We supply farm stores and pest-control crews who have to take rats alive and release or hand them over.
We need a small cage trap that catches one rat at a time, in a volume of 3,000 a year.

1. It takes a rat up to 200 mm long without its tail, weighing up to 500 g. The door must shut behind the animal. The way in, when set, is at least 60 mm wide and 55 mm high.
2. It stands on a strip of floor 150 mm wide and 330 mm long. Where we set it there is 400 mm of free height above the floor and 250 mm of free floor ahead of the mouth.
3. Empty, it weighs no more than 450 g, because crews carry many at once.
4. A tug of 0.5 N on the bait sets it off; a touch below 0.1 N doesn't. The door is shut within 0.2 s.
5. Once shut, the door stays shut against a push of 5 N from inside at any point. No gap anywhere is wider than 12 mm.
6. At least half of the roof and side walls is open to view and air.
7. One person sets it by hand, without tools, with no more than 20 N.
8. The animal is let out with the hand at least 60 mm from the opening.
9. It can be carried with the rat inside.
10. It stands outdoors in rain, is hosed down after each catch, and has to stand a night of gnawing.
11. It lasts 1,000 settings and firings.

# The design

## What the rat and the hand ask for

Three loads matter. The rat pushes the shut door with 5 N, and the worst place is the door's lower edge, furthest from the hinge. The thumb may press with 20 N. The bait has only 0.1 to 0.5 N to release whatever holds the door.

A 200 mm rat must be inside when it reaches the bait. I put the bait hook's tip 233 mm behind the door, which gives a tray 130 x 290 mm.

## The tunnel and its floor seam

The tunnel is 90 mm high. Its roof is 76 mm wide and its walls lean out to 116 mm at the floor. An upright box of that floor width needs 116 + 2 x 90 = 296 mm of mesh round it; this shape needs 261 mm.

| Choice | Option | Verdict |
|---|---|---|
| Walls | Welded wire, 1 mm at 13 mm pitch | Some 50 g lighter before its edges are bound, but every cut edge is loose wire ends, with nothing to fold into a seam |
| | Expanded mesh off a roll | Less scrap, but open to its edges, with the same seam problem |
| | **Diamonds punched in 0.5 sheet** | Plain margins stay where the seams go |
| Closing | Sliding door, falling by weight | 46 g gives 0.45 N against a 5 N push; needs a lock |
| | Torsion spring at the hinge | Its torque rises as the door opens, so the trigger carries most |
| | **Extension spring below the hinge** | Its lever arm shrinks as the door opens |
| Trigger | Short catch at the lever | Carries the lever's full 3.7 N and needs a link to the bait |
| | **Long rod to the bait hook** | Carries about 1 N and is its own link |

The openings are 8.8 x 7.8 mm, with 0.9 mm strands. The body has 1,215 of them at 37.3 mm², or 45,300 mm² out of 69,500 mm² of roof and walls: 65% open. The roof stays plain where the bow lands, over 40 mm each way, since a rat could bite the thumb through open mesh. The 45 diamonds left out there add 7 g.

The length behind the door, the stout wires and the punched mesh are heavy: on a plain floor the trap would weigh about 478 g, 28 g too many. So the same diamonds pierce the middle half of the tray's floor. The 383 of them take out 383 x 37.3 x 0.5 x 0.00785 = 56 g, which leaves 422 g.

The mesh's lower edges turn out and up as a gutter inside the tray's rim, and the rim is folded over them. The gutter leaves room for the folding tool.

## A door that needs no lock

To hold 5 N at the lower edge, 89 mm from the hinge, the spring must give 445 N·mm with the door shut. Its rate is 80,000 x 0.9⁴ / (8 x 8.5³ x 77) = 0.14 N/mm. Stretched from 85 to 154 mm it pulls 9.6 N on a 55 mm arm: 530 N·mm.

With the door set, the pull is 17 N. The arm is 12 mm at the nominal 82°, and about 16 mm once the wires give and the door sags to an estimated 76°. The lever then lifts with 17 x 16 / 80 = 3.4 N, or about 3.7 N with the door's weight. A torsion spring that just met the 5 N would leave at least 445 / 80 = 5.6 N.

At full opening, 87°, the line of pull is still 8 mm below the hinge, so the door can't stall over centre.

The door's foot steps out and hangs 4.5 mm down over the tray's 9 mm front rim, which leaves no edge for a nose to get under.

## Getting the tug to the door

Door and lever form one crank. Pressing the bow back onto the roof swings the door up. A 225 mm rod, linked to a staple on the roof, lies across the bow, and its tip sits in the eye of the bait hook. The bow bears 59 mm from the staple on a span of 222 mm, so the eye holds 3.7 x 59 / 222 = 1.0 N.

The eye is 15 mm above its pivot and the bait about 45 mm below, so a tug has three times the leverage of the friction at the eye. The tip reaches 2.5 mm into the eye, or an estimated 1.9 mm once the bow bends the rod; the bait then moves about 6 mm before it lets go.

The price is swing room. The rod is thrown over forward, up to 320 mm above the floor and 190 mm ahead of the tray. The brief allows both.

## Wires sized by the thumb

- **Lever, 2.6 mm.** The spring resists with 600 N·mm at most, near 20° of opening: 600 / 80 = 7.5 N at the thumb. Each leg bends at 300 / 1.73 = 174 MPa. In 2 mm wire it would be 382 MPa, above the 355 MPa yield.
- **Stop bar, 3 mm.** It lies 0.6 mm under the roof where the bow lands. 20 N on a 79 mm span gives 149 MPa.
- **Spring bar, 3 mm.** 17 N on an 86 mm span gives 138 MPa.

## Pieces and processes

At 3,000 a year, laser, turret punch, press brake and wire bender do the work without press dies; the diamonds need a cluster punch.

| Piece | Material | Process, and what it asks |
|---|---|---|
| Door | Galvanised DX51D, 0.5 | Laser, brake; inside radius 0.5 |
| Mouth frame, rear binding | Same | Laser, open hems, corner bends; closed on the mesh |
| Base, mesh body, rear wall | DC01, 0.5 | Cluster punch, level, brush, brake; inside radius 0.5, corner reliefs in the base; zinc plated last, so the strands' edges are coated |
| Lever, spring bar, stop bar, rod staple, bait hook | S355 wire, 2.6, 3, 3, 3, 1.6 | Wire bender, zinc plate |
| Hinge pin, hook pivot | S235 wire, 2.5, 1.6 | Soft, since their ends are bent after fitting |
| Holding rod | Spring steel, 2 | Bender, zinc plate, bake; chamfered tip, so no burr catches in the eye |
| Closing spring, keeper | Zinc-coated spring wire, 0.9, 1.1 | Coiler, bender; bought coated, since plating hardly gets between closed coils |

Only sheet and wire are bought. There are no screws, rivets or welds.

## Closing it up from below

1. Stand the rear wall in the body; close the rear binding over both, then the mouth frame on the front edge.
2. Push in the stop bar and pinch its ends. Thread the spring bar.
3. Hang the bait hook and tie its pivot. Fit the staple with the rod on it and clinch its legs.
4. Clinch the lever to the door and wind in the keeper. Pass the bow over the rod, push in the hinge pin and bend its end.
5. Hook in the spring through the open underside.
6. Set the cage in the tray and fold the side and rear rims.

## Check against the brief

| Need | Verdict |
|---|---|
| 1 Rat and way in | Way in met: bait 233 mm inside; 62 mm free between the front rim and the spring, over 75 mm wide. To be tested: that the door shuts with the spring on a large rat's back |
| 2 Floor and free space | Met: 130 x 291 mm with the door's lip; 320 mm up, 190 mm ahead |
| 3 Mass 450 g | Not shown: about 422 g by estimate, which leaves 28 g for a handle, a 3 mm lever (about 5 g more) and the estimate's error; draw the handle, then weigh a whole trap |
| 4 Tug, closing time | To be tested: estimates 0.13 to 0.27 N and 0.05 s |
| 5 Push, gaps | Met: 530 / 89 = 6.0 N at the lower edge, an estimated 5.6 N with the weakest spring; mesh openings 8.8 mm, side slots under the door's step less than 7 mm high |
| 6 Half open | Met: 65% |
| 7 Setting force | Met: about 7.6 N with the door's weight |
| 8 Hand distance | Met: about 80 mm, door shut or open |
| 9 Carrying | **Missed**: a rat can bite the hand that carries it. The pierced floor and its seams are to be tested; 5 N over two 275 mm seams is 0.009 N/mm |
| 10 Weather, gnawing | To be tested; blackened wire would rust in rain, so the closing spring and keeper are zinc-coated too |
| 11 1,000 firings | To be tested |

Weak spots. I accept only the scrap; the others stay open, and the last must be mended before release:

- Punching scraps 58% of the body's blank and 29% of the tray's.
- A thumb that forces a blocked door may dish it from about 11 N, by estimate, and bend the lever from about 15 N. At the 20 N allowed, each leg would see 800 / 1.73 = 462 MPa: the lever needs 3 mm wire (302 MPa) and the door a stiffening rib.
- The rod lands hard on the door's top edge, at an estimated 1,400 MPa, close to its elastic limit, and may bed the staple's feet into the roof. Dry-fire the first traps; if the rod takes a set or the feet sink in, it needs a softer landing and the staple a plate under the roof.
- A 10 N point knock dents the middle of the rear mesh; a plain strip left across it, with a rib, would stiffen it.
- With the door shut, the spring slants through the tunnel, only 31 mm above the ground at the door, where it can touch the animal's back. If trials show that this hinders the door or hurts the rat, the spring must move outside the walls.
- Beside the plain patch under the thumb, and wherever a hand can carry the cage, fingers are on open mesh: wear gloves. A rat can still bite, so a handle has to be worked out that keeps the carrying hand off the mesh, clears the rod and doesn't pull the thin roof out of shape. The model below has no handle.

design.py (build123d, millimetres) builds the pieces and their assembly, and ends with product, the parts list, where each made piece names the folder of its shop programs. Its other words: bodies: what moves as one, the first standing still; joins: how the copies of a body hold; joints: a tree, each at 0 in the pose drawn; after: joints that move first; stops: copies that meet at the end of a range; springs: their two ends; order: each copy with the way it comes from, and how far; show: about six seconds of the product at work; set: formed after fitting; slack: loose by nature, but captive; along: threaded on before the wire is fixed; carries: the load of its use; yearly: how many are made in a year; spec: the ratings, loads, sizes and flows of such a product; turn: leaves its place by turning.

FILE: design.py
"""Live-catch rat trap: a mesh tunnel in a tray, a sprung door, a holding rod and a bait hook."""
from math import acos, asin, atan, copysign, cos, degrees, pi, radians, sin, sqrt, tan

from build123d import *
from build123d import SkipClean


# Sheet. The hinge lies over y = 0 and the tunnel runs to +y.
T = 0.5                     # galvanised if plain, zinc plated after punching if pierced
BEND_R = 0.5                # inside radius of bends and hems; tighter would craze the zinc
K = 0.38                    # place of the neutral layer in a bend
RELIEF = 0.5                # flat left between a bend and a notch
HEM_LEG = 5

# Base
BASE_W, RIM_H = 130, 10
BASE_L = 290
BASE_FRONT = -15
TAB_L, TAB_H = 14, 7.5      # corner laps
FLOOR_COLUMN, FLOOR_ROW = 8, 22     # last diamonds in the floor, in half pitches from the middle
CORNER_GAP = 2
SEAM_HEM = 4                # floor seam: the mesh turns out and up inside the rim, which is hemmed over it

# Tunnel
ROOF_X, ROOF_Z = 38, 90
SLOPE = 15.3                # walls off upright
SKIRT_X = 57.8              # their upright feet leave a gutter, in which the floor seam is folded and pinched
BAND_W, BAND_LEG = 10, 69   # mouth frame and rear binding
HEM_INSET = 3               # hems and flanges stop short of the corners
PRONG_W, PRONG_L, PRONG_LEG = 3.2, 1, 3         # four on each band, pressed in through a diamond to lock it on
MOUTH_PRONGS, REAR_PRONGS = (5, 17), (4, 18)    # their columns in roof and wall

PITCH_X, PITCH_Y = 11, 9
STRAND = 0.9                # wider than expanded metal's, since flat strands are weaker than twisted ones
KNOT_L = 2.2                # metal between the blunt tips of two diamonds
ROWS = 28
CORNER_COLUMN, KNEE_COLUMN, LAST_COLUMN = 7, 20, 22     # half pitches from the middle
THUMB_COLUMN, THUMB_ROWS = 4, range(5, 10)      # the roof stays plain under the thumb, out of reach of teeth
WALL_MARGIN = 1.5           # round the rear wall's field

# Door
DOOR_W, DOOR_TOP_W = 123, 87
DOOR_TOP, SHOULDER_Z, STEP_Z, LIP_Z = 96.5, 33, 15.5, 4.5
DOOR_BACK = -2.2
DOOR_R = 1                  # the four sharp corners that fingers meet are rounded
LIP_GAP = 0.5               # the front rim backs up the mouth frame in a slam
LEG_HOLE_D, SPRING_HOLE_D = 4.2, 3.8
DOOR_SET, DOOR_OPEN = 82.1, 87.35   # under the rod, and with the bow on the roof

# Hinge
PIN_D, PIN_TAIL = 2.5, 4
CURL_ANGLE = 300
SLOT_W, SLOT_DEPTH = 4, 5.5         # room for the lever's knuckles
PLAY = 0.2                          # a side, round the pin

# Lever
LEVER_D = 2.6
WIRE_R = 2.6                        # centre-line radius of a tight bend
CHAMFER = 0.3                       # ends of lever, rod, pin and spring bar
LEG_X, LEG_L, LEG_SPLAY = 26.5, 62.3, 2.5
BOW_R, BOW_TAPER, BOW_LEAN = 11, 13.5, 4
CLINCH_L = 2.5                      # lies flat behind the door

SPRING_WIRE, SPRING_D = 0.9, 9.4
SPRING_COILS, SPRING_FREE, SPRING_HOOK = 77, 85, 7.2
KEEPER_D, KEEPER_Z, KEEPER_TAIL, KEEPER_TURNS, KEEPER_PITCH = 1.1, 34.5, 14, 1.75, 1.2
KEEPER_R, KEEPER_EYE, KEEPER_RISE = 2.2, 2.8, 45    # eye behind the door

# Bars across the tunnel
BAR_D, BAR_KINK, KINK_ANGLE = 3, 2.5, 45
BAR_TAIL = 1.2                      # the spring bar's hooks just pass through a diamond
BAR_COLUMN, BAR_ROW = 10, 15        # the diamond that it lies in
STOP_ROW = 7                        # the stop bar lies under the bow's tip, in the diamonds at the roof's corners
PINCH_L, PINCH_T = 2.5, 1.2         # its flattened ends

# Rod and trigger
ROD_D, FINE_D = 2, 1.6              # rod; hook and pivot
TIE_R, TIE_ANGLE = 2, 250           # the pivot's end eyes, tight round a knot of the mesh
STAPLE_ROW, STAPLE_H, STAPLE_TOP = 1, 5, 4
STAPLE_X, STAPLE_FOOT = 15.7, 14    # where it dives through the roof; its feet reach the roof's corners
STAPLE_SPLAY = 15                   # one foot forward and one back, so that it can't rock
ROD_EYE_R, ROD_EYE_H = 3, 11        # a narrow loop across the rod leaves it 0.5 of end float each way
ROD_YAW, ROD_PITCH, ROD_ROLL = 13, 15.5, 42         # as it lies when sprung
ROD_LIFT = 40                       # picked up off the door's edge
HOOK_ROW, HOOK_PITCH, HOOK_R = 25, 1.7, 1.8
EYE_H, EYE_R = 15, 2.1
BAIT_DROP, BAIT_R, BAIT_ANGLE, BAIT_TIP = 41, 5, 160, 8
ENGAGE = 2.5                        # rod's tip past the crown of the hook's eye, before the bow bends the rod
HOOK_TRIP = -16                     # the eye has left the rod


def sind(angle):
    return sin(radians(angle))


def cosd(angle):
    return cos(radians(angle))


def tand(angle):
    return tan(radians(angle))


def pinched(leg, gap=T):
    """A hem, closed until its tip grips one layer of mesh."""
    return [(180 + degrees(asin((2 * BEND_R - gap) / leg)), MID_R), leg]


def gutter(radius, hand):
    """The mesh's lower edge, curled on the floor and up into the seam."""
    return [(hand * 180, radius), RIM_H - OUT_R - 1.5 * T - radius]


def joggle(step, radius):
    """Two bends that take a wire so far to the left."""
    angle = copysign(degrees(acos(1 - abs(step) / (2 * radius))), step)
    return [(angle, radius), (-angle, radius)]


def diamond_at(column, row):
    """The middle of an opening of the body, in the flat."""
    return Vector(column * PITCH_X / 2, FIRST_ROW + (row + (column + 1) % 2 / 2) * PITCH_Y)


# Places that follow from the sizes
MID_R, OUT_R = BEND_R + T / 2, BEND_R + T
MOUTH_Y = DOOR_BACK + OUT_R
REAR_Y = BASE_FRONT + BASE_L - 2 * T - BEND_R
WALL_FLANGE = BAND_W + PRONG_L + BEND_R     # the rear wall stands between the binding's prongs and its hems
FIRST_ROW = (MOUTH_Y + REAR_Y - (ROWS - 0.5) * PITCH_Y) / 2
SIDE_GUTTER_R, REAR_GUTTER_R = (BASE_W / 2 - T - SKIRT_X) / 2, (WALL_FLANGE + BEND_R - T) / 2
WALL_L = (SKIRT_X - ROOF_X - OUT_R) / sind(SLOPE)
KNEE_Z = ROOF_Z - OUT_R - WALL_L * cosd(SLOPE)
WALL_U = ROOF_X + radians(90 - SLOPE) * (BEND_R + K * T)   # where the wall begins in the flat mesh
SKIRT_U = WALL_U + WALL_L + radians(SLOPE) * (BEND_R + K * T)
SKIRT = Plane((SKIRT_X, 0, KNEE_Z), x_dir=(0, 0, -1), z_dir=(1, 0, 0))
WALL = Plane((ROOF_X + OUT_R * cosd(SLOPE), 0, ROOF_Z - OUT_R * (1 - sind(SLOPE))),
             x_dir=(sind(SLOPE), 0, -cosd(SLOPE)), z_dir=(cosd(SLOPE), 0, sind(SLOPE)))
ROOF_CUT = Plane((0, 0, ROOF_Z), x_dir=(0, 1, 0), z_dir=(1, 0, 0))
WALL_CUT = Plane(WALL.origin, x_dir=(0, 1, 0), z_dir=WALL.x_dir)
STRAND_ANGLE = degrees(atan(PITCH_Y / PITCH_X))
DIAMOND_X, DIAMOND_Y = (PITCH_X - STRAND / sind(STRAND_ANGLE)) / 2, (PITCH_Y - STRAND / cosd(STRAND_ANGLE)) / 2
TIP_X = (PITCH_X - KNOT_L) / 2
TIP_Y = (DIAMOND_X - TIP_X) * PITCH_Y / PITCH_X
DIAMOND = [(TIP_X, -TIP_Y), (TIP_X, TIP_Y), (0, DIAMOND_Y), (-TIP_X, TIP_Y), (-TIP_X, -TIP_Y), (0, -DIAMOND_Y)]
KNOT_Z = ROOF_Z - T / 2

HINGE = Vector(0, 0, ROOF_Z + T + PLAY + PIN_D / 2)
KNUCKLE_R = (PIN_D + LEVER_D) / 2 + PLAY
LEG_Y = DOOR_BACK - T - LEVER_D / 2
LEG = Plane((LEG_X, 0, HINGE.Z), x_dir=(0, 1, 0), z_dir=(cosd(LEG_SPLAY), 0, sind(LEG_SPLAY)))
LEG_TOP = -KNUCKLE_R - WIRE_R
JOGGLE = joggle(LEVER_D + T, WIRE_R)    # takes a leg from the door's face to its back

COIL_R = (SPRING_D - SPRING_WIRE) / 2
KEEPER = Plane((-KEEPER_R / 2, DOOR_BACK - T - KEEPER_D / 2, KEEPER_Z - COIL_R),
               x_dir=(1, 0, 0), z_dir=(0, -sind(KEEPER_RISE), cosd(KEEPER_RISE)))
BAR_SEAT = DIAMOND_Y - BAR_D / 2 / cosd(STRAND_ANGLE) / cosd(SLOPE)     # the spring draws it into a diamond's front corner
BAR = WALL.from_local_coords(diamond_at(BAR_COLUMN, BAR_ROW) - Vector(WALL_U, BAR_SEAT, T / 2))
KINK_X = BAR_KINK / tand(KINK_ANGLE) + 2 * BAR_D * tand(KINK_ANGLE / 2)
KINK_AT = Vector(0, BAR.Y - BAR_KINK, BAR.Z)
EYE_AT = KEEPER.from_local_coords((0, 2 * KEEPER_R + KEEPER_EYE))
PULL = (KINK_AT - EYE_AT).normalized()
SPRING_FROM = EYE_AT - PULL * (KEEPER_D / 2 + SPRING_WIRE)  # over the hooks
SPRING_TO = KINK_AT + PULL * (BAR_D / 2 + SPRING_WIRE)
SPRING_L = (SPRING_TO - SPRING_FROM).length

STOP_SEAT = DIAMOND_X - BAR_D / 2 / sind(STRAND_ANGLE) / cosd(SLOPE)    # in a diamond's lower corner
STOP = WALL.from_local_coords(diamond_at(CORNER_COLUMN, STOP_ROW) + Vector(STOP_SEAT - WALL_U, 0, 0))

PIVOT_AT = diamond_at(0, HOOK_ROW) + Vector(0, 0, KNOT_Z + TIE_R)
HOOK_AT = PIVOT_AT - Vector(0, 0, HOOK_R - FINE_D)
STEM_X = HOOK_PITCH / 2
ROD_AT = Vector(0, diamond_at(1, STAPLE_ROW).Y, ROOF_Z + STAPLE_H)
ROD_PLACE = Pos(ROD_AT) * Rot(Z=ROD_YAW - 90) * Rot(Y=-ROD_PITCH) * Rot(X=ROD_ROLL) * Pos(0, -ROD_EYE_H / 2)
TO_EYE = HOOK_AT + Vector(-STEM_X - EYE_R, HOOK_R - HOOK_PITCH / 4, EYE_H) - ROD_AT
ROD_SPAN = sqrt(TO_EYE.length**2 - (ROD_EYE_H / 2)**2)
TO_TIP = (ROD_PLACE * Pos(ROD_SPAN)).position - ROD_AT
ROD_AXIS = (TO_EYE - TO_TIP).cross(Vector(0, 0, -1)).normalized()   # the swing that lays the tip in the eye
ROD_SET = ROD_AXIS.cross(TO_TIP).get_angle(ROD_AXIS.cross(TO_EYE))

# Rear wall: its flat middle, inside the bends of the four flanges
PANEL_INSET = T + OUT_R + RELIEF
PANEL_TOP, PANEL_FOOT = ROOF_Z - PANEL_INSET, 1.5 * T + REAR_GUTTER_R + RELIEF
PANEL_X = [WALL.origin.X + (WALL.origin.Z - z) * tand(SLOPE) - PANEL_INSET / cosd(SLOPE) for z in (PANEL_TOP, KNEE_Z)]
PANEL_HALF = [(PANEL_X[1], PANEL_FOOT), (PANEL_X[1], KNEE_Z), (PANEL_X[0], PANEL_TOP)]
PANEL = PANEL_HALF + [(-x, z) for x, z in reversed(PANEL_HALF)]
REAR_SEAM_X = PANEL_X[1] - HEM_INSET

# Door: the face above its foot, and the holes for lever and spring
FACE_Z = STEP_Z + BEND_R
DOOR_HALF = [(DOOR_W / 2, FACE_Z), (DOOR_W / 2, SHOULDER_Z), (DOOR_TOP_W / 2, DOOR_TOP)]
DOOR_FACE = DOOR_HALF + [(-x, z) for x, z in reversed(DOOR_HALF)]
LEG_HOLES = [LEG.from_local_coords((0, z)) for z in (LEG_TOP + 0.75 * LEVER_D, LEG_TOP - LEG_L - WIRE_R * sind(JOGGLE[0][0]))]
DOOR_HOLES = {LEG_HOLE_D: [(side * p.X, p.Z) for p in LEG_HOLES for side in (1, -1)],
              SPRING_HOLE_D: [(0, KEEPER.origin.Z + KEEPER_R / 3)]}

# Sections along the middle of the sheet: a number is a flat, (degrees to the left, radius) a bend
RIM = [(90, MID_R), RIM_H - 2 * OUT_R]
SIDE_RIM = [BASE_W / 2 - OUT_R, *RIM]
END_RIM = [BASE_L / 2 - T - OUT_R, *RIM]
SIDE_SEAM, REAR_SEAM = pinched(SEAM_HEM), pinched(SEAM_HEM, 1.5 * T)   # the rear one meets its gutter on the curve
TAB = [CORNER_GAP - OUT_R, (90, MID_R), TAB_L - OUT_R]
BODY = [ROOF_X, (SLOPE - 90, MID_R), WALL_L, (-SLOPE, MID_R), KNEE_Z - 1.5 * T - SIDE_GUTTER_R, *gutter(SIDE_GUTTER_R, 1)]
BAND = [ROOF_X, (SLOPE - 90, OUT_R + T / 2), BAND_LEG]
MOUTH_HEM = [RELIEF - MOUTH_Y, *pinched(HEM_LEG)]
CURL = [RELIEF, (-CURL_ANGLE, (PIN_D + T) / 2 + PLAY)]
REAR_HEM = [RELIEF, (180, MID_R), HEM_LEG]
PRONG = [PRONG_L, (-90, MID_R), PRONG_LEG]
FLANGE = [RELIEF, (-90, MID_R), WALL_FLANGE - OUT_R]
GUTTER = [RELIEF, *gutter(REAR_GUTTER_R, -1)]
PANEL_EDGES = [(PANEL[n - 1], PANEL[n], edge) for n, edge in ((0, GUTTER), (2, FLANGE), (3, FLANGE), (4, FLANGE))]
FOOT = [(-90, MID_R), DOOR_BACK - BASE_FRONT + LIP_GAP - T - 2 * BEND_R, (90, MID_R), STEP_Z - LIP_Z - OUT_R]

# The same along the middle of the wire
PIN_END = [(SLOPE - 90, HINGE.Z - ROOF_Z + OUT_R), PIN_TAIL]
LEG_END = [LEG_L, *JOGGLE, CLINCH_L]
KINK = [(KINK_ANGLE, BAR_D), (BAR_KINK - 2 * BAR_D * (1 - cosd(KINK_ANGLE))) / sind(KINK_ANGLE), (-KINK_ANGLE, BAR_D)]
STAPLE_END = joggle(-BAR_D - T, BAR_D)
STAPLE_TOE = [(STAPLE_SPLAY, BAR_D), STAPLE_FOOT]
KEEPER_END = [KEEPER_EYE, (180, KEEPER_R), KEEPER_EYE]
TIE = [(-TIE_ANGLE, TIE_R)]


def run(start, heading, *steps):
    """A line of straights (a length) and bends (degrees to the left, radius)."""
    at, way = Vector(start), Vector(cosd(heading), sind(heading))
    with BuildLine() as line:
        for step in steps:
            edge = JernArc(at, way, step[1], step[0]) if isinstance(step, tuple) else Line(at, at + way * step)
            at, way = edge @ 1, edge % 1
    return line.wire()


def coil(radius, pitch, turns=1, lefthand=False):
    """Turns about z, from the x axis."""
    with BuildLine() as line:
        Helix(pitch, turns * pitch, radius, lefthand=lefthand)
    return line.wire()


def both_sides(half):
    return Wire([*half.edges(), *half.mirror(Plane.YZ).edges()])


def round_wire(path, d, chamfered=False):
    with BuildPart() as wire:
        with BuildSketch(Plane(path @ 0, z_dir=path % 0)):
            Circle(d / 2)
        sweep(path=path)
        if chamfered:
            chamfer(wire.faces().filter_by(GeomType.PLANE).edges().filter_by(GeomType.CIRCLE), CHAMFER)
    return wire.part


def make_base(side_hem=SIDE_SEAM, rear_hem=REAR_SEAM):
    with BuildPart() as base:
        with BuildSketch(Plane.XZ):     # floor and side rim, hemmed over the body's edge
            trace(run((0, T / 2), 0, *SIDE_RIM, *side_hem), T)
        extrude(amount=BASE_L / 2 - CORNER_GAP, dir=(0, 1, 0))
        with BuildSketch(Plane.YZ):     # end rim
            trace(run((0, T / 2), 0, *END_RIM), T)
        extrude(amount=BASE_W / 2 - CORNER_GAP)
        with BuildSketch(Plane.XY.offset(OUT_R + RELIEF)):     # corner lap
            trace(run((BASE_W / 2 - T / 2, BASE_L / 2 - CORNER_GAP), 90, *TAB), T)
        extrude(amount=TAB_H - RELIEF)
        mirror(about=Plane.YZ)
        mirror(about=Plane.XZ)
        with BuildSketch(Plane.YZ):     # hem over the rear wall's edge
            trace(run(run((0, T / 2), 0, *END_RIM) @ 1, 90, *rear_hem), T)
        extrude(amount=REAR_SEAM_X, both=True)
        with BuildSketch(Plane.XY):     # the middle half of the floor is pierced, to save weight
            with Locations([(c * PITCH_X / 2, r * PITCH_Y / 2) for c in range(-FLOOR_COLUMN, FLOOR_COLUMN + 1)
                            for r in range(-FLOOR_ROW, FLOOR_ROW + 1) if (c + r) % 2 == 0]):
                Polygon(*DIAMOND)
        extrude(amount=T, mode=Mode.SUBTRACT)
    return base.part


def make_mesh_body():
    fields = [(Plane.XY.offset(ROOF_Z), 0, range(CORNER_COLUMN + 1)), (WALL, WALL_U, range(CORNER_COLUMN, KNEE_COLUMN + 1)),
              (SKIRT, SKIRT_U, range(KNEE_COLUMN, LAST_COLUMN + 1))]
    with BuildPart() as body, SkipClean():
        with BuildSketch(Plane.XZ.offset(-MOUTH_Y)):    # roof, wall and gutter
            trace(run((0, KNOT_Z), 0, *BODY), T)
        extrude(amount=MOUTH_Y - REAR_Y)
        with BuildSketch(Plane.XY.offset(ROOF_Z)):      # knuckle slot
            with Locations((LEG_X, MOUTH_Y)):
                Rectangle(SLOT_W, 2 * SLOT_DEPTH)
        extrude(amount=-T, mode=Mode.SUBTRACT)
        for face, start, columns in fields:
            with BuildSketch(face):
                with Locations([diamond_at(column, row) - Vector(start, 0) for column in columns for row in range(ROWS)
                                if column > THUMB_COLUMN or row not in THUMB_ROWS]):
                    Polygon(*DIAMOND)
            extrude(amount=-MID_R, mode=Mode.SUBTRACT)
        mirror(about=Plane.YZ)
    return body.part


def rear_diamonds():
    """Middles of the whole openings that fit in the rear wall, row by row."""
    rows = []
    for row in range(int(2 * (PANEL_TOP - PANEL_FOOT - 2 * (DIAMOND_Y + WALL_MARGIN)) / PITCH_Y) + 1):
        drop = WALL_MARGIN + DIAMOND_Y + row * PITCH_Y / 2
        last = int(2 * (min(PANEL_X[0] + drop * tand(SLOPE), PANEL_X[1]) - DIAMOND_X - WALL_MARGIN) / PITCH_X)
        rows.append([(c * PITCH_X / 2, PANEL_TOP - drop) for c in range(-last, last + 1) if (c + row) % 2])
    return rows


def make_rear_wall():
    with BuildPart() as wall:
        with BuildSketch(Plane.XZ):
            Polygon(*PANEL, align=None)
        extrude(amount=-T)
        for *ends, edge in PANEL_EDGES:     # flanges turned backward; the foot's turns up again for the floor seam
            a, b = (Vector(x, 0, z) for x, z in ends)
            with BuildSketch(Plane(b, x_dir=(0, 1, 0), z_dir=a - b).offset(HEM_INSET)):
                trace(run((T / 2, 0), 90, *edge), T)
            extrude(amount=(a - b).length - 2 * HEM_INSET)
        with BuildSketch(Plane.XZ):
            with Locations(sum(rear_diamonds(), [])):
                Polygon(*DIAMOND)
        extrude(amount=-T, mode=Mode.SUBTRACT)
    return wall.part


def make_band(wall_edge, roof_edge, prong, columns):
    """A strip over roof and walls: a hem or curl on each side where the mesh ends, at y = 0, and prongs on its other edge."""
    setback = wall_edge[0]
    on_roof, on_wall = (diamond_at(column, 0).X for column in columns)
    with BuildPart() as band:
        with BuildSketch(Plane.XZ.offset(-setback)):
            trace(run((0, ROOF_Z + T / 2), 0, *BAND), T)
        extrude(amount=setback - BAND_W)
        with BuildSketch(ROOF_CUT):
            trace(run((setback, T / 2), 180, *roof_edge), T)
        extrude(amount=ROOF_X - HEM_INSET)
        with BuildSketch(WALL_CUT.offset(HEM_INSET)):
            trace(run((setback, T / 2), 180, *wall_edge), T)
        extrude(amount=BAND_LEG - HEM_INSET)
        with BuildSketch(ROOF_CUT.offset(on_roof), WALL_CUT.offset(on_wall - WALL_U)):
            trace(run((BAND_W, T / 2), 0, *prong), T)
        extrude(amount=PRONG_W / 2, both=True)
        mirror(about=Plane.YZ)
    return band.part


def make_mouth_frame(hem=MOUTH_HEM, prong=PRONG):
    with BuildPart() as frame:
        add(make_band(hem, CURL, prong, MOUTH_PRONGS))
        with BuildSketch(Plane.XY.offset(ROOF_Z)):      # slots for the lever's knuckles
            with GridLocations(2 * LEG_X, 0, 2, 1):
                Rectangle(SLOT_W, 2 * SLOT_DEPTH)
        extrude(amount=2 * PIN_D, mode=Mode.SUBTRACT)
    return frame.part


def make_rear_binding(hem=REAR_HEM, prong=PRONG):
    return make_band(hem, hem, prong, REAR_PRONGS)


def pin_path(end=PIN_END):
    """Through curls and knuckles, both ends turned down the frame's legs."""
    right, left = (Plane.XZ * run((0, 0), 0, ROOF_X, *steps) for steps in (PIN_END, end))
    return Wire(right.edges() + left.mirror(Plane.YZ).edges())


def make_hinge_pin():
    return round_wire(pin_path(), PIN_D, chamfered=True)


def make_door():
    with BuildPart() as door:
        with BuildSketch(Plane.XZ.offset(-DOOR_BACK)):
            Polygon(*DOOR_FACE, align=None)
            for d, places in DOOR_HOLES.items():
                with Locations(places):
                    Circle(d / 2, mode=Mode.SUBTRACT)
        extrude(amount=T)
        with BuildSketch(Plane.YZ):     # step and lip
            trace(run((DOOR_BACK - T / 2, FACE_Z), -90, *FOOT), T)
        extrude(amount=DOOR_W / 2, both=True)
        corners = door.edges().filter_by(Axis.Y).group_by(Axis.Z)
        fillet(corners[0] + corners[-1], DOOR_R)
    return door.part

def lever_path(leg=None):
    """Leg, knuckle round the hinge pin, and bow."""
    leg = leg or LEG * run((LEG_Y, LEG_TOP), -90, *LEG_END)
    short = degrees(asin((DOOR_BACK + LEVER_D / 2 + WIRE_R) / (KNUCKLE_R + WIRE_R)))
    knuckle = LEG * run((LEG_Y, LEG_TOP), 90, (-90, WIRE_R), -LEG_Y - WIRE_R,
                        (180 - short, KNUCKLE_R), (short - 90 - BOW_LEAN, WIRE_R))
    root, way = knuckle @ 1, knuckle % 1
    kink = root + way * LEVER_D
    peak = Vector(0, kink.Y, kink.Z) + Vector(0, way.Y, way.Z).normalized() * kink.X / tand(BOW_TAPER)
    with BuildLine() as bow:
        FilletPolyline(root, kink, peak, (-kink.X, kink.Y, kink.Z), (-root.X, root.Y, root.Z), radius=(WIRE_R, BOW_R, WIRE_R))
    side = leg.edges() + knuckle.edges()
    return Wire([*side, *bow.edges(), *(edge.mirror(Plane.YZ) for edge in side)])


def make_lever():
    return round_wire(lever_path(), LEVER_D, chamfered=True)


def make_closing_spring():
    with BuildPart() as spring:
        with BuildSketch(Plane.XY.offset(SPRING_HOOK)):
            Circle(SPRING_D / 2)
            Circle(SPRING_D / 2 - SPRING_WIRE, mode=Mode.SUBTRACT)
        extrude(amount=SPRING_L - 2 * SPRING_HOOK)
        with Locations((0, 0, SPRING_D / 2), (0, 0, SPRING_L - SPRING_D / 2)):
            Torus(COIL_R, SPRING_WIRE / 2, rotation=(90, 0, 0))
    return spring.part

def keeper_path(eye=None):
    # The spring's end on the door's face is a piece of its own, with an eye behind the door
    front = Plane(KEEPER.origin + Vector(0, -KEEPER_TURNS * KEEPER_PITCH, COIL_R), x_dir=(1, 0, 0), z_dir=(0, 1, 0))
    tail = front * run((COIL_R, KEEPER_TAIL), -90, KEEPER_TAIL)
    turns = front * coil(COIL_R, KEEPER_PITCH, KEEPER_TURNS, lefthand=True)
    eye = eye or KEEPER * run((0, 0), 0, (90, KEEPER_R), *KEEPER_END)
    return Wire(tail.edges() + turns.edges() + eye.edges())


def make_spring_keeper():
    return round_wire(keeper_path(), KEEPER_D)


def bar_path():
    """Across the tunnel, kinked toward the door; the spring draws its hooked ends forward, outside the walls."""
    return both_sides(run((0, -BAR_KINK), 0, *KINK, BAR.X + T - KINK_X, (-90, BAR_D), BAR_TAIL))


def make_spring_bar():
    return round_wire(bar_path(), BAR_D, chamfered=True)


def make_stop_bar():
    with BuildPart() as bar:
        Cylinder(BAR_D / 2, 2 * STOP.X, rotation=(0, 90, 0))
        with GridLocations(2 * STOP.X + PINCH_L, 0, 2, 1):
            Box(PINCH_L, pi * BAR_D**2 / 4 / PINCH_T, PINCH_T)
    return bar.part


def rod_path():
    """From the tip to the loop, whose end closes on the rod."""
    side = ROD_EYE_H - 2 * ROD_EYE_R
    return run((ROD_SPAN + ENGAGE, 0), 180, ROD_SPAN + ENGAGE, (-90, ROD_EYE_R), side, (-180, ROD_EYE_R), side + ROD_EYE_R - ROD_D - PLAY)


def make_holding_rod():
    return round_wire(rod_path(), ROD_D, chamfered=True)


def staple_path(end=STAPLE_END, foot=STAPLE_TOE):
    """An arch on the roof; at each side the wire dives through a diamond and goes on under the mesh."""
    arch = [STAPLE_TOP, *joggle(BAR_D / 2 - STAPLE_H, BAR_D)]
    top = Plane.XZ * run((0, 0), 0, *arch, STAPLE_X - (run((0, 0), 0, *arch) @ 1).X, *end)
    side = top.edges() + ((Pos(top @ 1) * run((0, 0), 0, *foot)).edges() if foot else [])
    return Wire([*side, *(edge.rotate(Axis.Z, 180) for edge in side)])


def make_rod_staple():
    return round_wire(staple_path(), BAR_D)


def pivot_path(end=TIE):
    return both_sides(Plane.XZ * run((0, 0), 0, PITCH_X / 2, *end))


def make_hook_pivot():
    return round_wire(pivot_path(), FINE_D)


def hook_path():
    """Bait hook, coil round the pivot, stem and eye; the hook's point balances the stems."""
    hook = Plane.YZ.offset(STEM_X) * run((HOOK_R, 0), -90, BAIT_DROP, (-BAIT_ANGLE, BAIT_R), BAIT_TIP)
    turns = Plane.YZ.offset(-STEM_X) * coil(HOOK_R, HOOK_PITCH, lefthand=True)
    upright = Plane.XZ.offset(-HOOK_R)
    stem = upright * run((-STEM_X, 0), 90, EYE_H)
    eye = upright * (Pos(-STEM_X - EYE_R, EYE_H) * coil(EYE_R, HOOK_PITCH))
    return Wire(hook.edges() + turns.edges() + stem.edges() + eye.edges())


def make_bait_hook():
    return round_wire(hook_path(), FINE_D)


if __name__ == "__main__":
    assembly = Compound(children=[
        Location((0, BASE_FRONT + BASE_L / 2, 0)) * make_base(),  # Base-1
        Location() * make_mesh_body(),  # Mesh body-1
        Location((0, REAR_Y - WALL_FLANGE, 0)) * make_rear_wall(),  # Rear wall-1
        Location((0, REAR_Y, 0), (0, 0, 180)) * make_rear_binding(),  # Rear binding-1
        Location((0, MOUTH_Y, 0)) * make_mouth_frame(),  # Mouth frame-1
        Location(HINGE) * make_hinge_pin(),  # Hinge pin-1
        Location() * make_door(),  # Door-1
        Location() * make_lever(),  # Lever-1
        Location() * make_spring_keeper(),  # Spring keeper-1
        Location(Plane(SPRING_FROM, x_dir=PULL.cross(Vector(1, 0, 0)), z_dir=PULL)) * make_closing_spring(),  # Closing spring-1
        Location((0, BAR.Y, BAR.Z)) * make_spring_bar(),  # Spring bar-1
        Location((0, STOP.Y, STOP.Z)) * make_stop_bar(),  # Stop bar-1
        ROD_PLACE * make_holding_rod(),  # Holding rod-1
        Location(ROD_AT) * make_rod_staple(),  # Rod staple-1
        Location(HOOK_AT) * make_bait_hook(),  # Bait hook-1
        Location(PIVOT_AT) * make_hook_pivot(),  # Hook pivot-1
    ])

SHEET = {"material": "galvanised steel DX51D", "finish": "zinc steel"}
MESH = {"material": "steel DC01", "finish": "zinc steel"}      # plated once it is cut, so that the strands' edges are coated
WIRE = {"material": "mild steel S235", "finish": "zinc steel"}
HARD_WIRE = {"material": "structural steel S355", "finish": "zinc steel"}
SPRINGY_WIRE = {"material": "spring steel", "finish": "zinc steel"}     # the rod is flung onto the door's edge at each firing
SPRING = {"material": "spring steel", "finish": "zinc steel"}   # wire bought with its zinc on
product = {
    "name": "Live-catch rat cage trap",
    "yearly": 3000,
    "pieces": {
        "Base": {"folder": "base", **MESH, "set": True},
        "Mesh body": {"folder": "mesh_body", **MESH},
        "Rear wall": {"folder": "rear_wall", **MESH},
        "Rear binding": {"folder": "rear_binding", **SHEET, "set": True},
        "Mouth frame": {"folder": "mouth_frame", **SHEET, "set": True},
        "Door": {"folder": "door", **SHEET},
        "Hinge pin": {"folder": "hinge_pin", **WIRE, "set": True},
        "Lever": {"folder": "lever", **HARD_WIRE, "set": True},
        "Spring bar": {"folder": "spring_bar", **HARD_WIRE},
        "Stop bar": {"folder": "stop_bar", **HARD_WIRE, "set": True},
        "Holding rod": {"folder": "holding_rod", **SPRINGY_WIRE},
        "Rod staple": {"folder": "rod_staple", **HARD_WIRE, "set": True},
        "Bait hook": {"folder": "bait_hook", **HARD_WIRE},
        "Hook pivot": {"folder": "hook_pivot", **WIRE, "set": True},
        "Closing spring": {"folder": "closing_spring", **SPRING},
        "Spring keeper": {"folder": "spring_keeper", **SPRING, "set": True},
    },
    "bodies": {
        "cage": ["Base-1"],
        "door": ["Door-1", "Lever-1", "Spring keeper-1"],
        "rod": ["Holding rod-1"],
        "hook": ["Bait hook-1"],
    },
    "joins": [
        ["Base-1", "Mesh body-1", "crimp"],
        ["Base-1", "Rear wall-1", "crimp"],
        ["Rear binding-1", "Mesh body-1", "crimp"],
        ["Rear binding-1", "Rear wall-1", "crimp"],
        ["Mouth frame-1", "Mesh body-1", "crimp"],
        ["Spring bar-1", "Mesh body-1", "linked"],      # hooked through both walls
        ["Stop bar-1", "Mesh body-1", "stake"],
        # These wires have no upset heads: their ends are bent over after fitting
        ["Hinge pin-1", "Mouth frame-1", "stake"],
        ["Lever-1", "Door-1", "stake"],
        ["Spring keeper-1", "Door-1", "stake"],
        ["Rod staple-1", "Mesh body-1", "stake"],
        ["Hook pivot-1", "Mesh body-1", "stake"],
    ],
    "joints": [
        # Set, the door is held at DOOR_SET by the rod across its bow and the hook's eye on the rod's tip.
        {"name": "door", "type": "hinge", "on": "cage", "moves": "door", "at": HINGE, "axis": [-1, 0, 0], "range": [0, DOOR_OPEN],
         "after": {"rod.turn": ROD_LIFT}},
        # Under the bow the rod's loop also stands up on its staple and the wires give, which lowers the door by 6 degrees
        {"name": "rod", "type": "ball", "on": "cage", "moves": "rod", "at": ROD_AT, "axis": ROD_AXIS, "slack": True},
        {"name": "hook", "type": "hinge", "on": "cage", "moves": "hook", "at": PIVOT_AT, "axis": [1, 0, 0], "slack": True},
    ],
    "stops": [
        {"joint": "door", "at": 0, "between": ["Door-1", "Mouth frame-1"]},
        {"joint": "door", "at": DOOR_OPEN, "between": ["Lever-1", "Mesh body-1"]},    # the stop bar backs the roof there
    ],
    "springs": [{"copy": "Closing spring-1", "from": ["door", SPRING_FROM], "to": ["cage", SPRING_TO]}],
    "order": [
        {"put": ["Mesh body-1"]},
        {"put": ["Rear wall-1"], "from": [0, 1, 0], "travel": 15},
        {"put": ["Rear binding-1"], "from": [0, 1, 0], "travel": 15},
        {"put": ["Mouth frame-1"], "from": [0, -1, 0], "travel": 15},
        {"put": ["Stop bar-1"], "from": [1, 0, 0], "travel": 110},
        {"put": ["Spring bar-1"], "path": [[0, 2 * BAR_SEAT - PLAY, 0], [125, 0, 0]]},
        {"put": ["Bait hook-1"], "path": [[0, 0, -5], [STEM_X + EYE_R, STEM_X - HOOK_R, 0], [0, 0, -110]]},
        {"put": ["Hook pivot-1"], "from": [1, 0, 0], "travel": 60},
        {"group": "rod", "steps": [{"put": ["Rod staple-1"]}, {"put": ["Holding rod-1"], "along": "Rod staple-1"}]},
        {"put": ["@rod"], "from": [0, 0, 1], "travel": 40},
        {"group": "door", "steps": [
            {"put": ["Door-1"]},
            {"put": ["Lever-1"], "turn": {"at": HINGE + Vector(0, LEG_Y + WIRE_R, LEG_TOP), "axis": [-1, 0, 0], "angle": 90},
             "from": [0, 1, 0], "travel": 90},
            {"put": ["Spring keeper-1"], "from": [0, -1, 0], "travel": 25},
        ]},
        {"put": ["@door"], "path": [[0, -30, 0], TO_TIP]},      # its bow goes over the rod
        {"put": ["Hinge pin-1"], "from": [1, 0, 0], "travel": 100},
        {"put": ["Closing spring-1"], "from": [0, 0, -1], "travel": 90},    # hooked on the bar, then stretched to the keeper
        {"put": ["Base-1"], "from": [0, 0, -1], "travel": 25},
    ],
    "show": [
        {"move": {"door": DOOR_OPEN, "rod.turn": ROD_LIFT}, "seconds": 1.2},    # the thumb presses the bow down
        {"move": {"rod.turn": ROD_SET, "hook": HOOK_TRIP}, "seconds": 1.2},     # the rod is laid over it
        {"move": {"hook": 0}, "seconds": 0.5},                                  # the eye goes over the tip
        {"move": {"door": DOOR_SET}, "seconds": 0.5},                           # the bow rises against the rod
        {"move": {"door": DOOR_SET}, "seconds": 1},                             # set
        {"move": {"hook": HOOK_TRIP}, "seconds": 0.6},                          # the bait is pulled
        {"move": {"door": 0, "rod.turn": 0}, "seconds": 0.4},
        {"move": {"hook": 0}, "seconds": 0.6},
    ],
    "carries": [{"on": ["Base-1"], "newtons": 5}],      # a rat
    "spec": {"grams": 450, "loads": [{"joint": "door", "newtons": 20}]},     # the most that setting may ask of a thumb
}
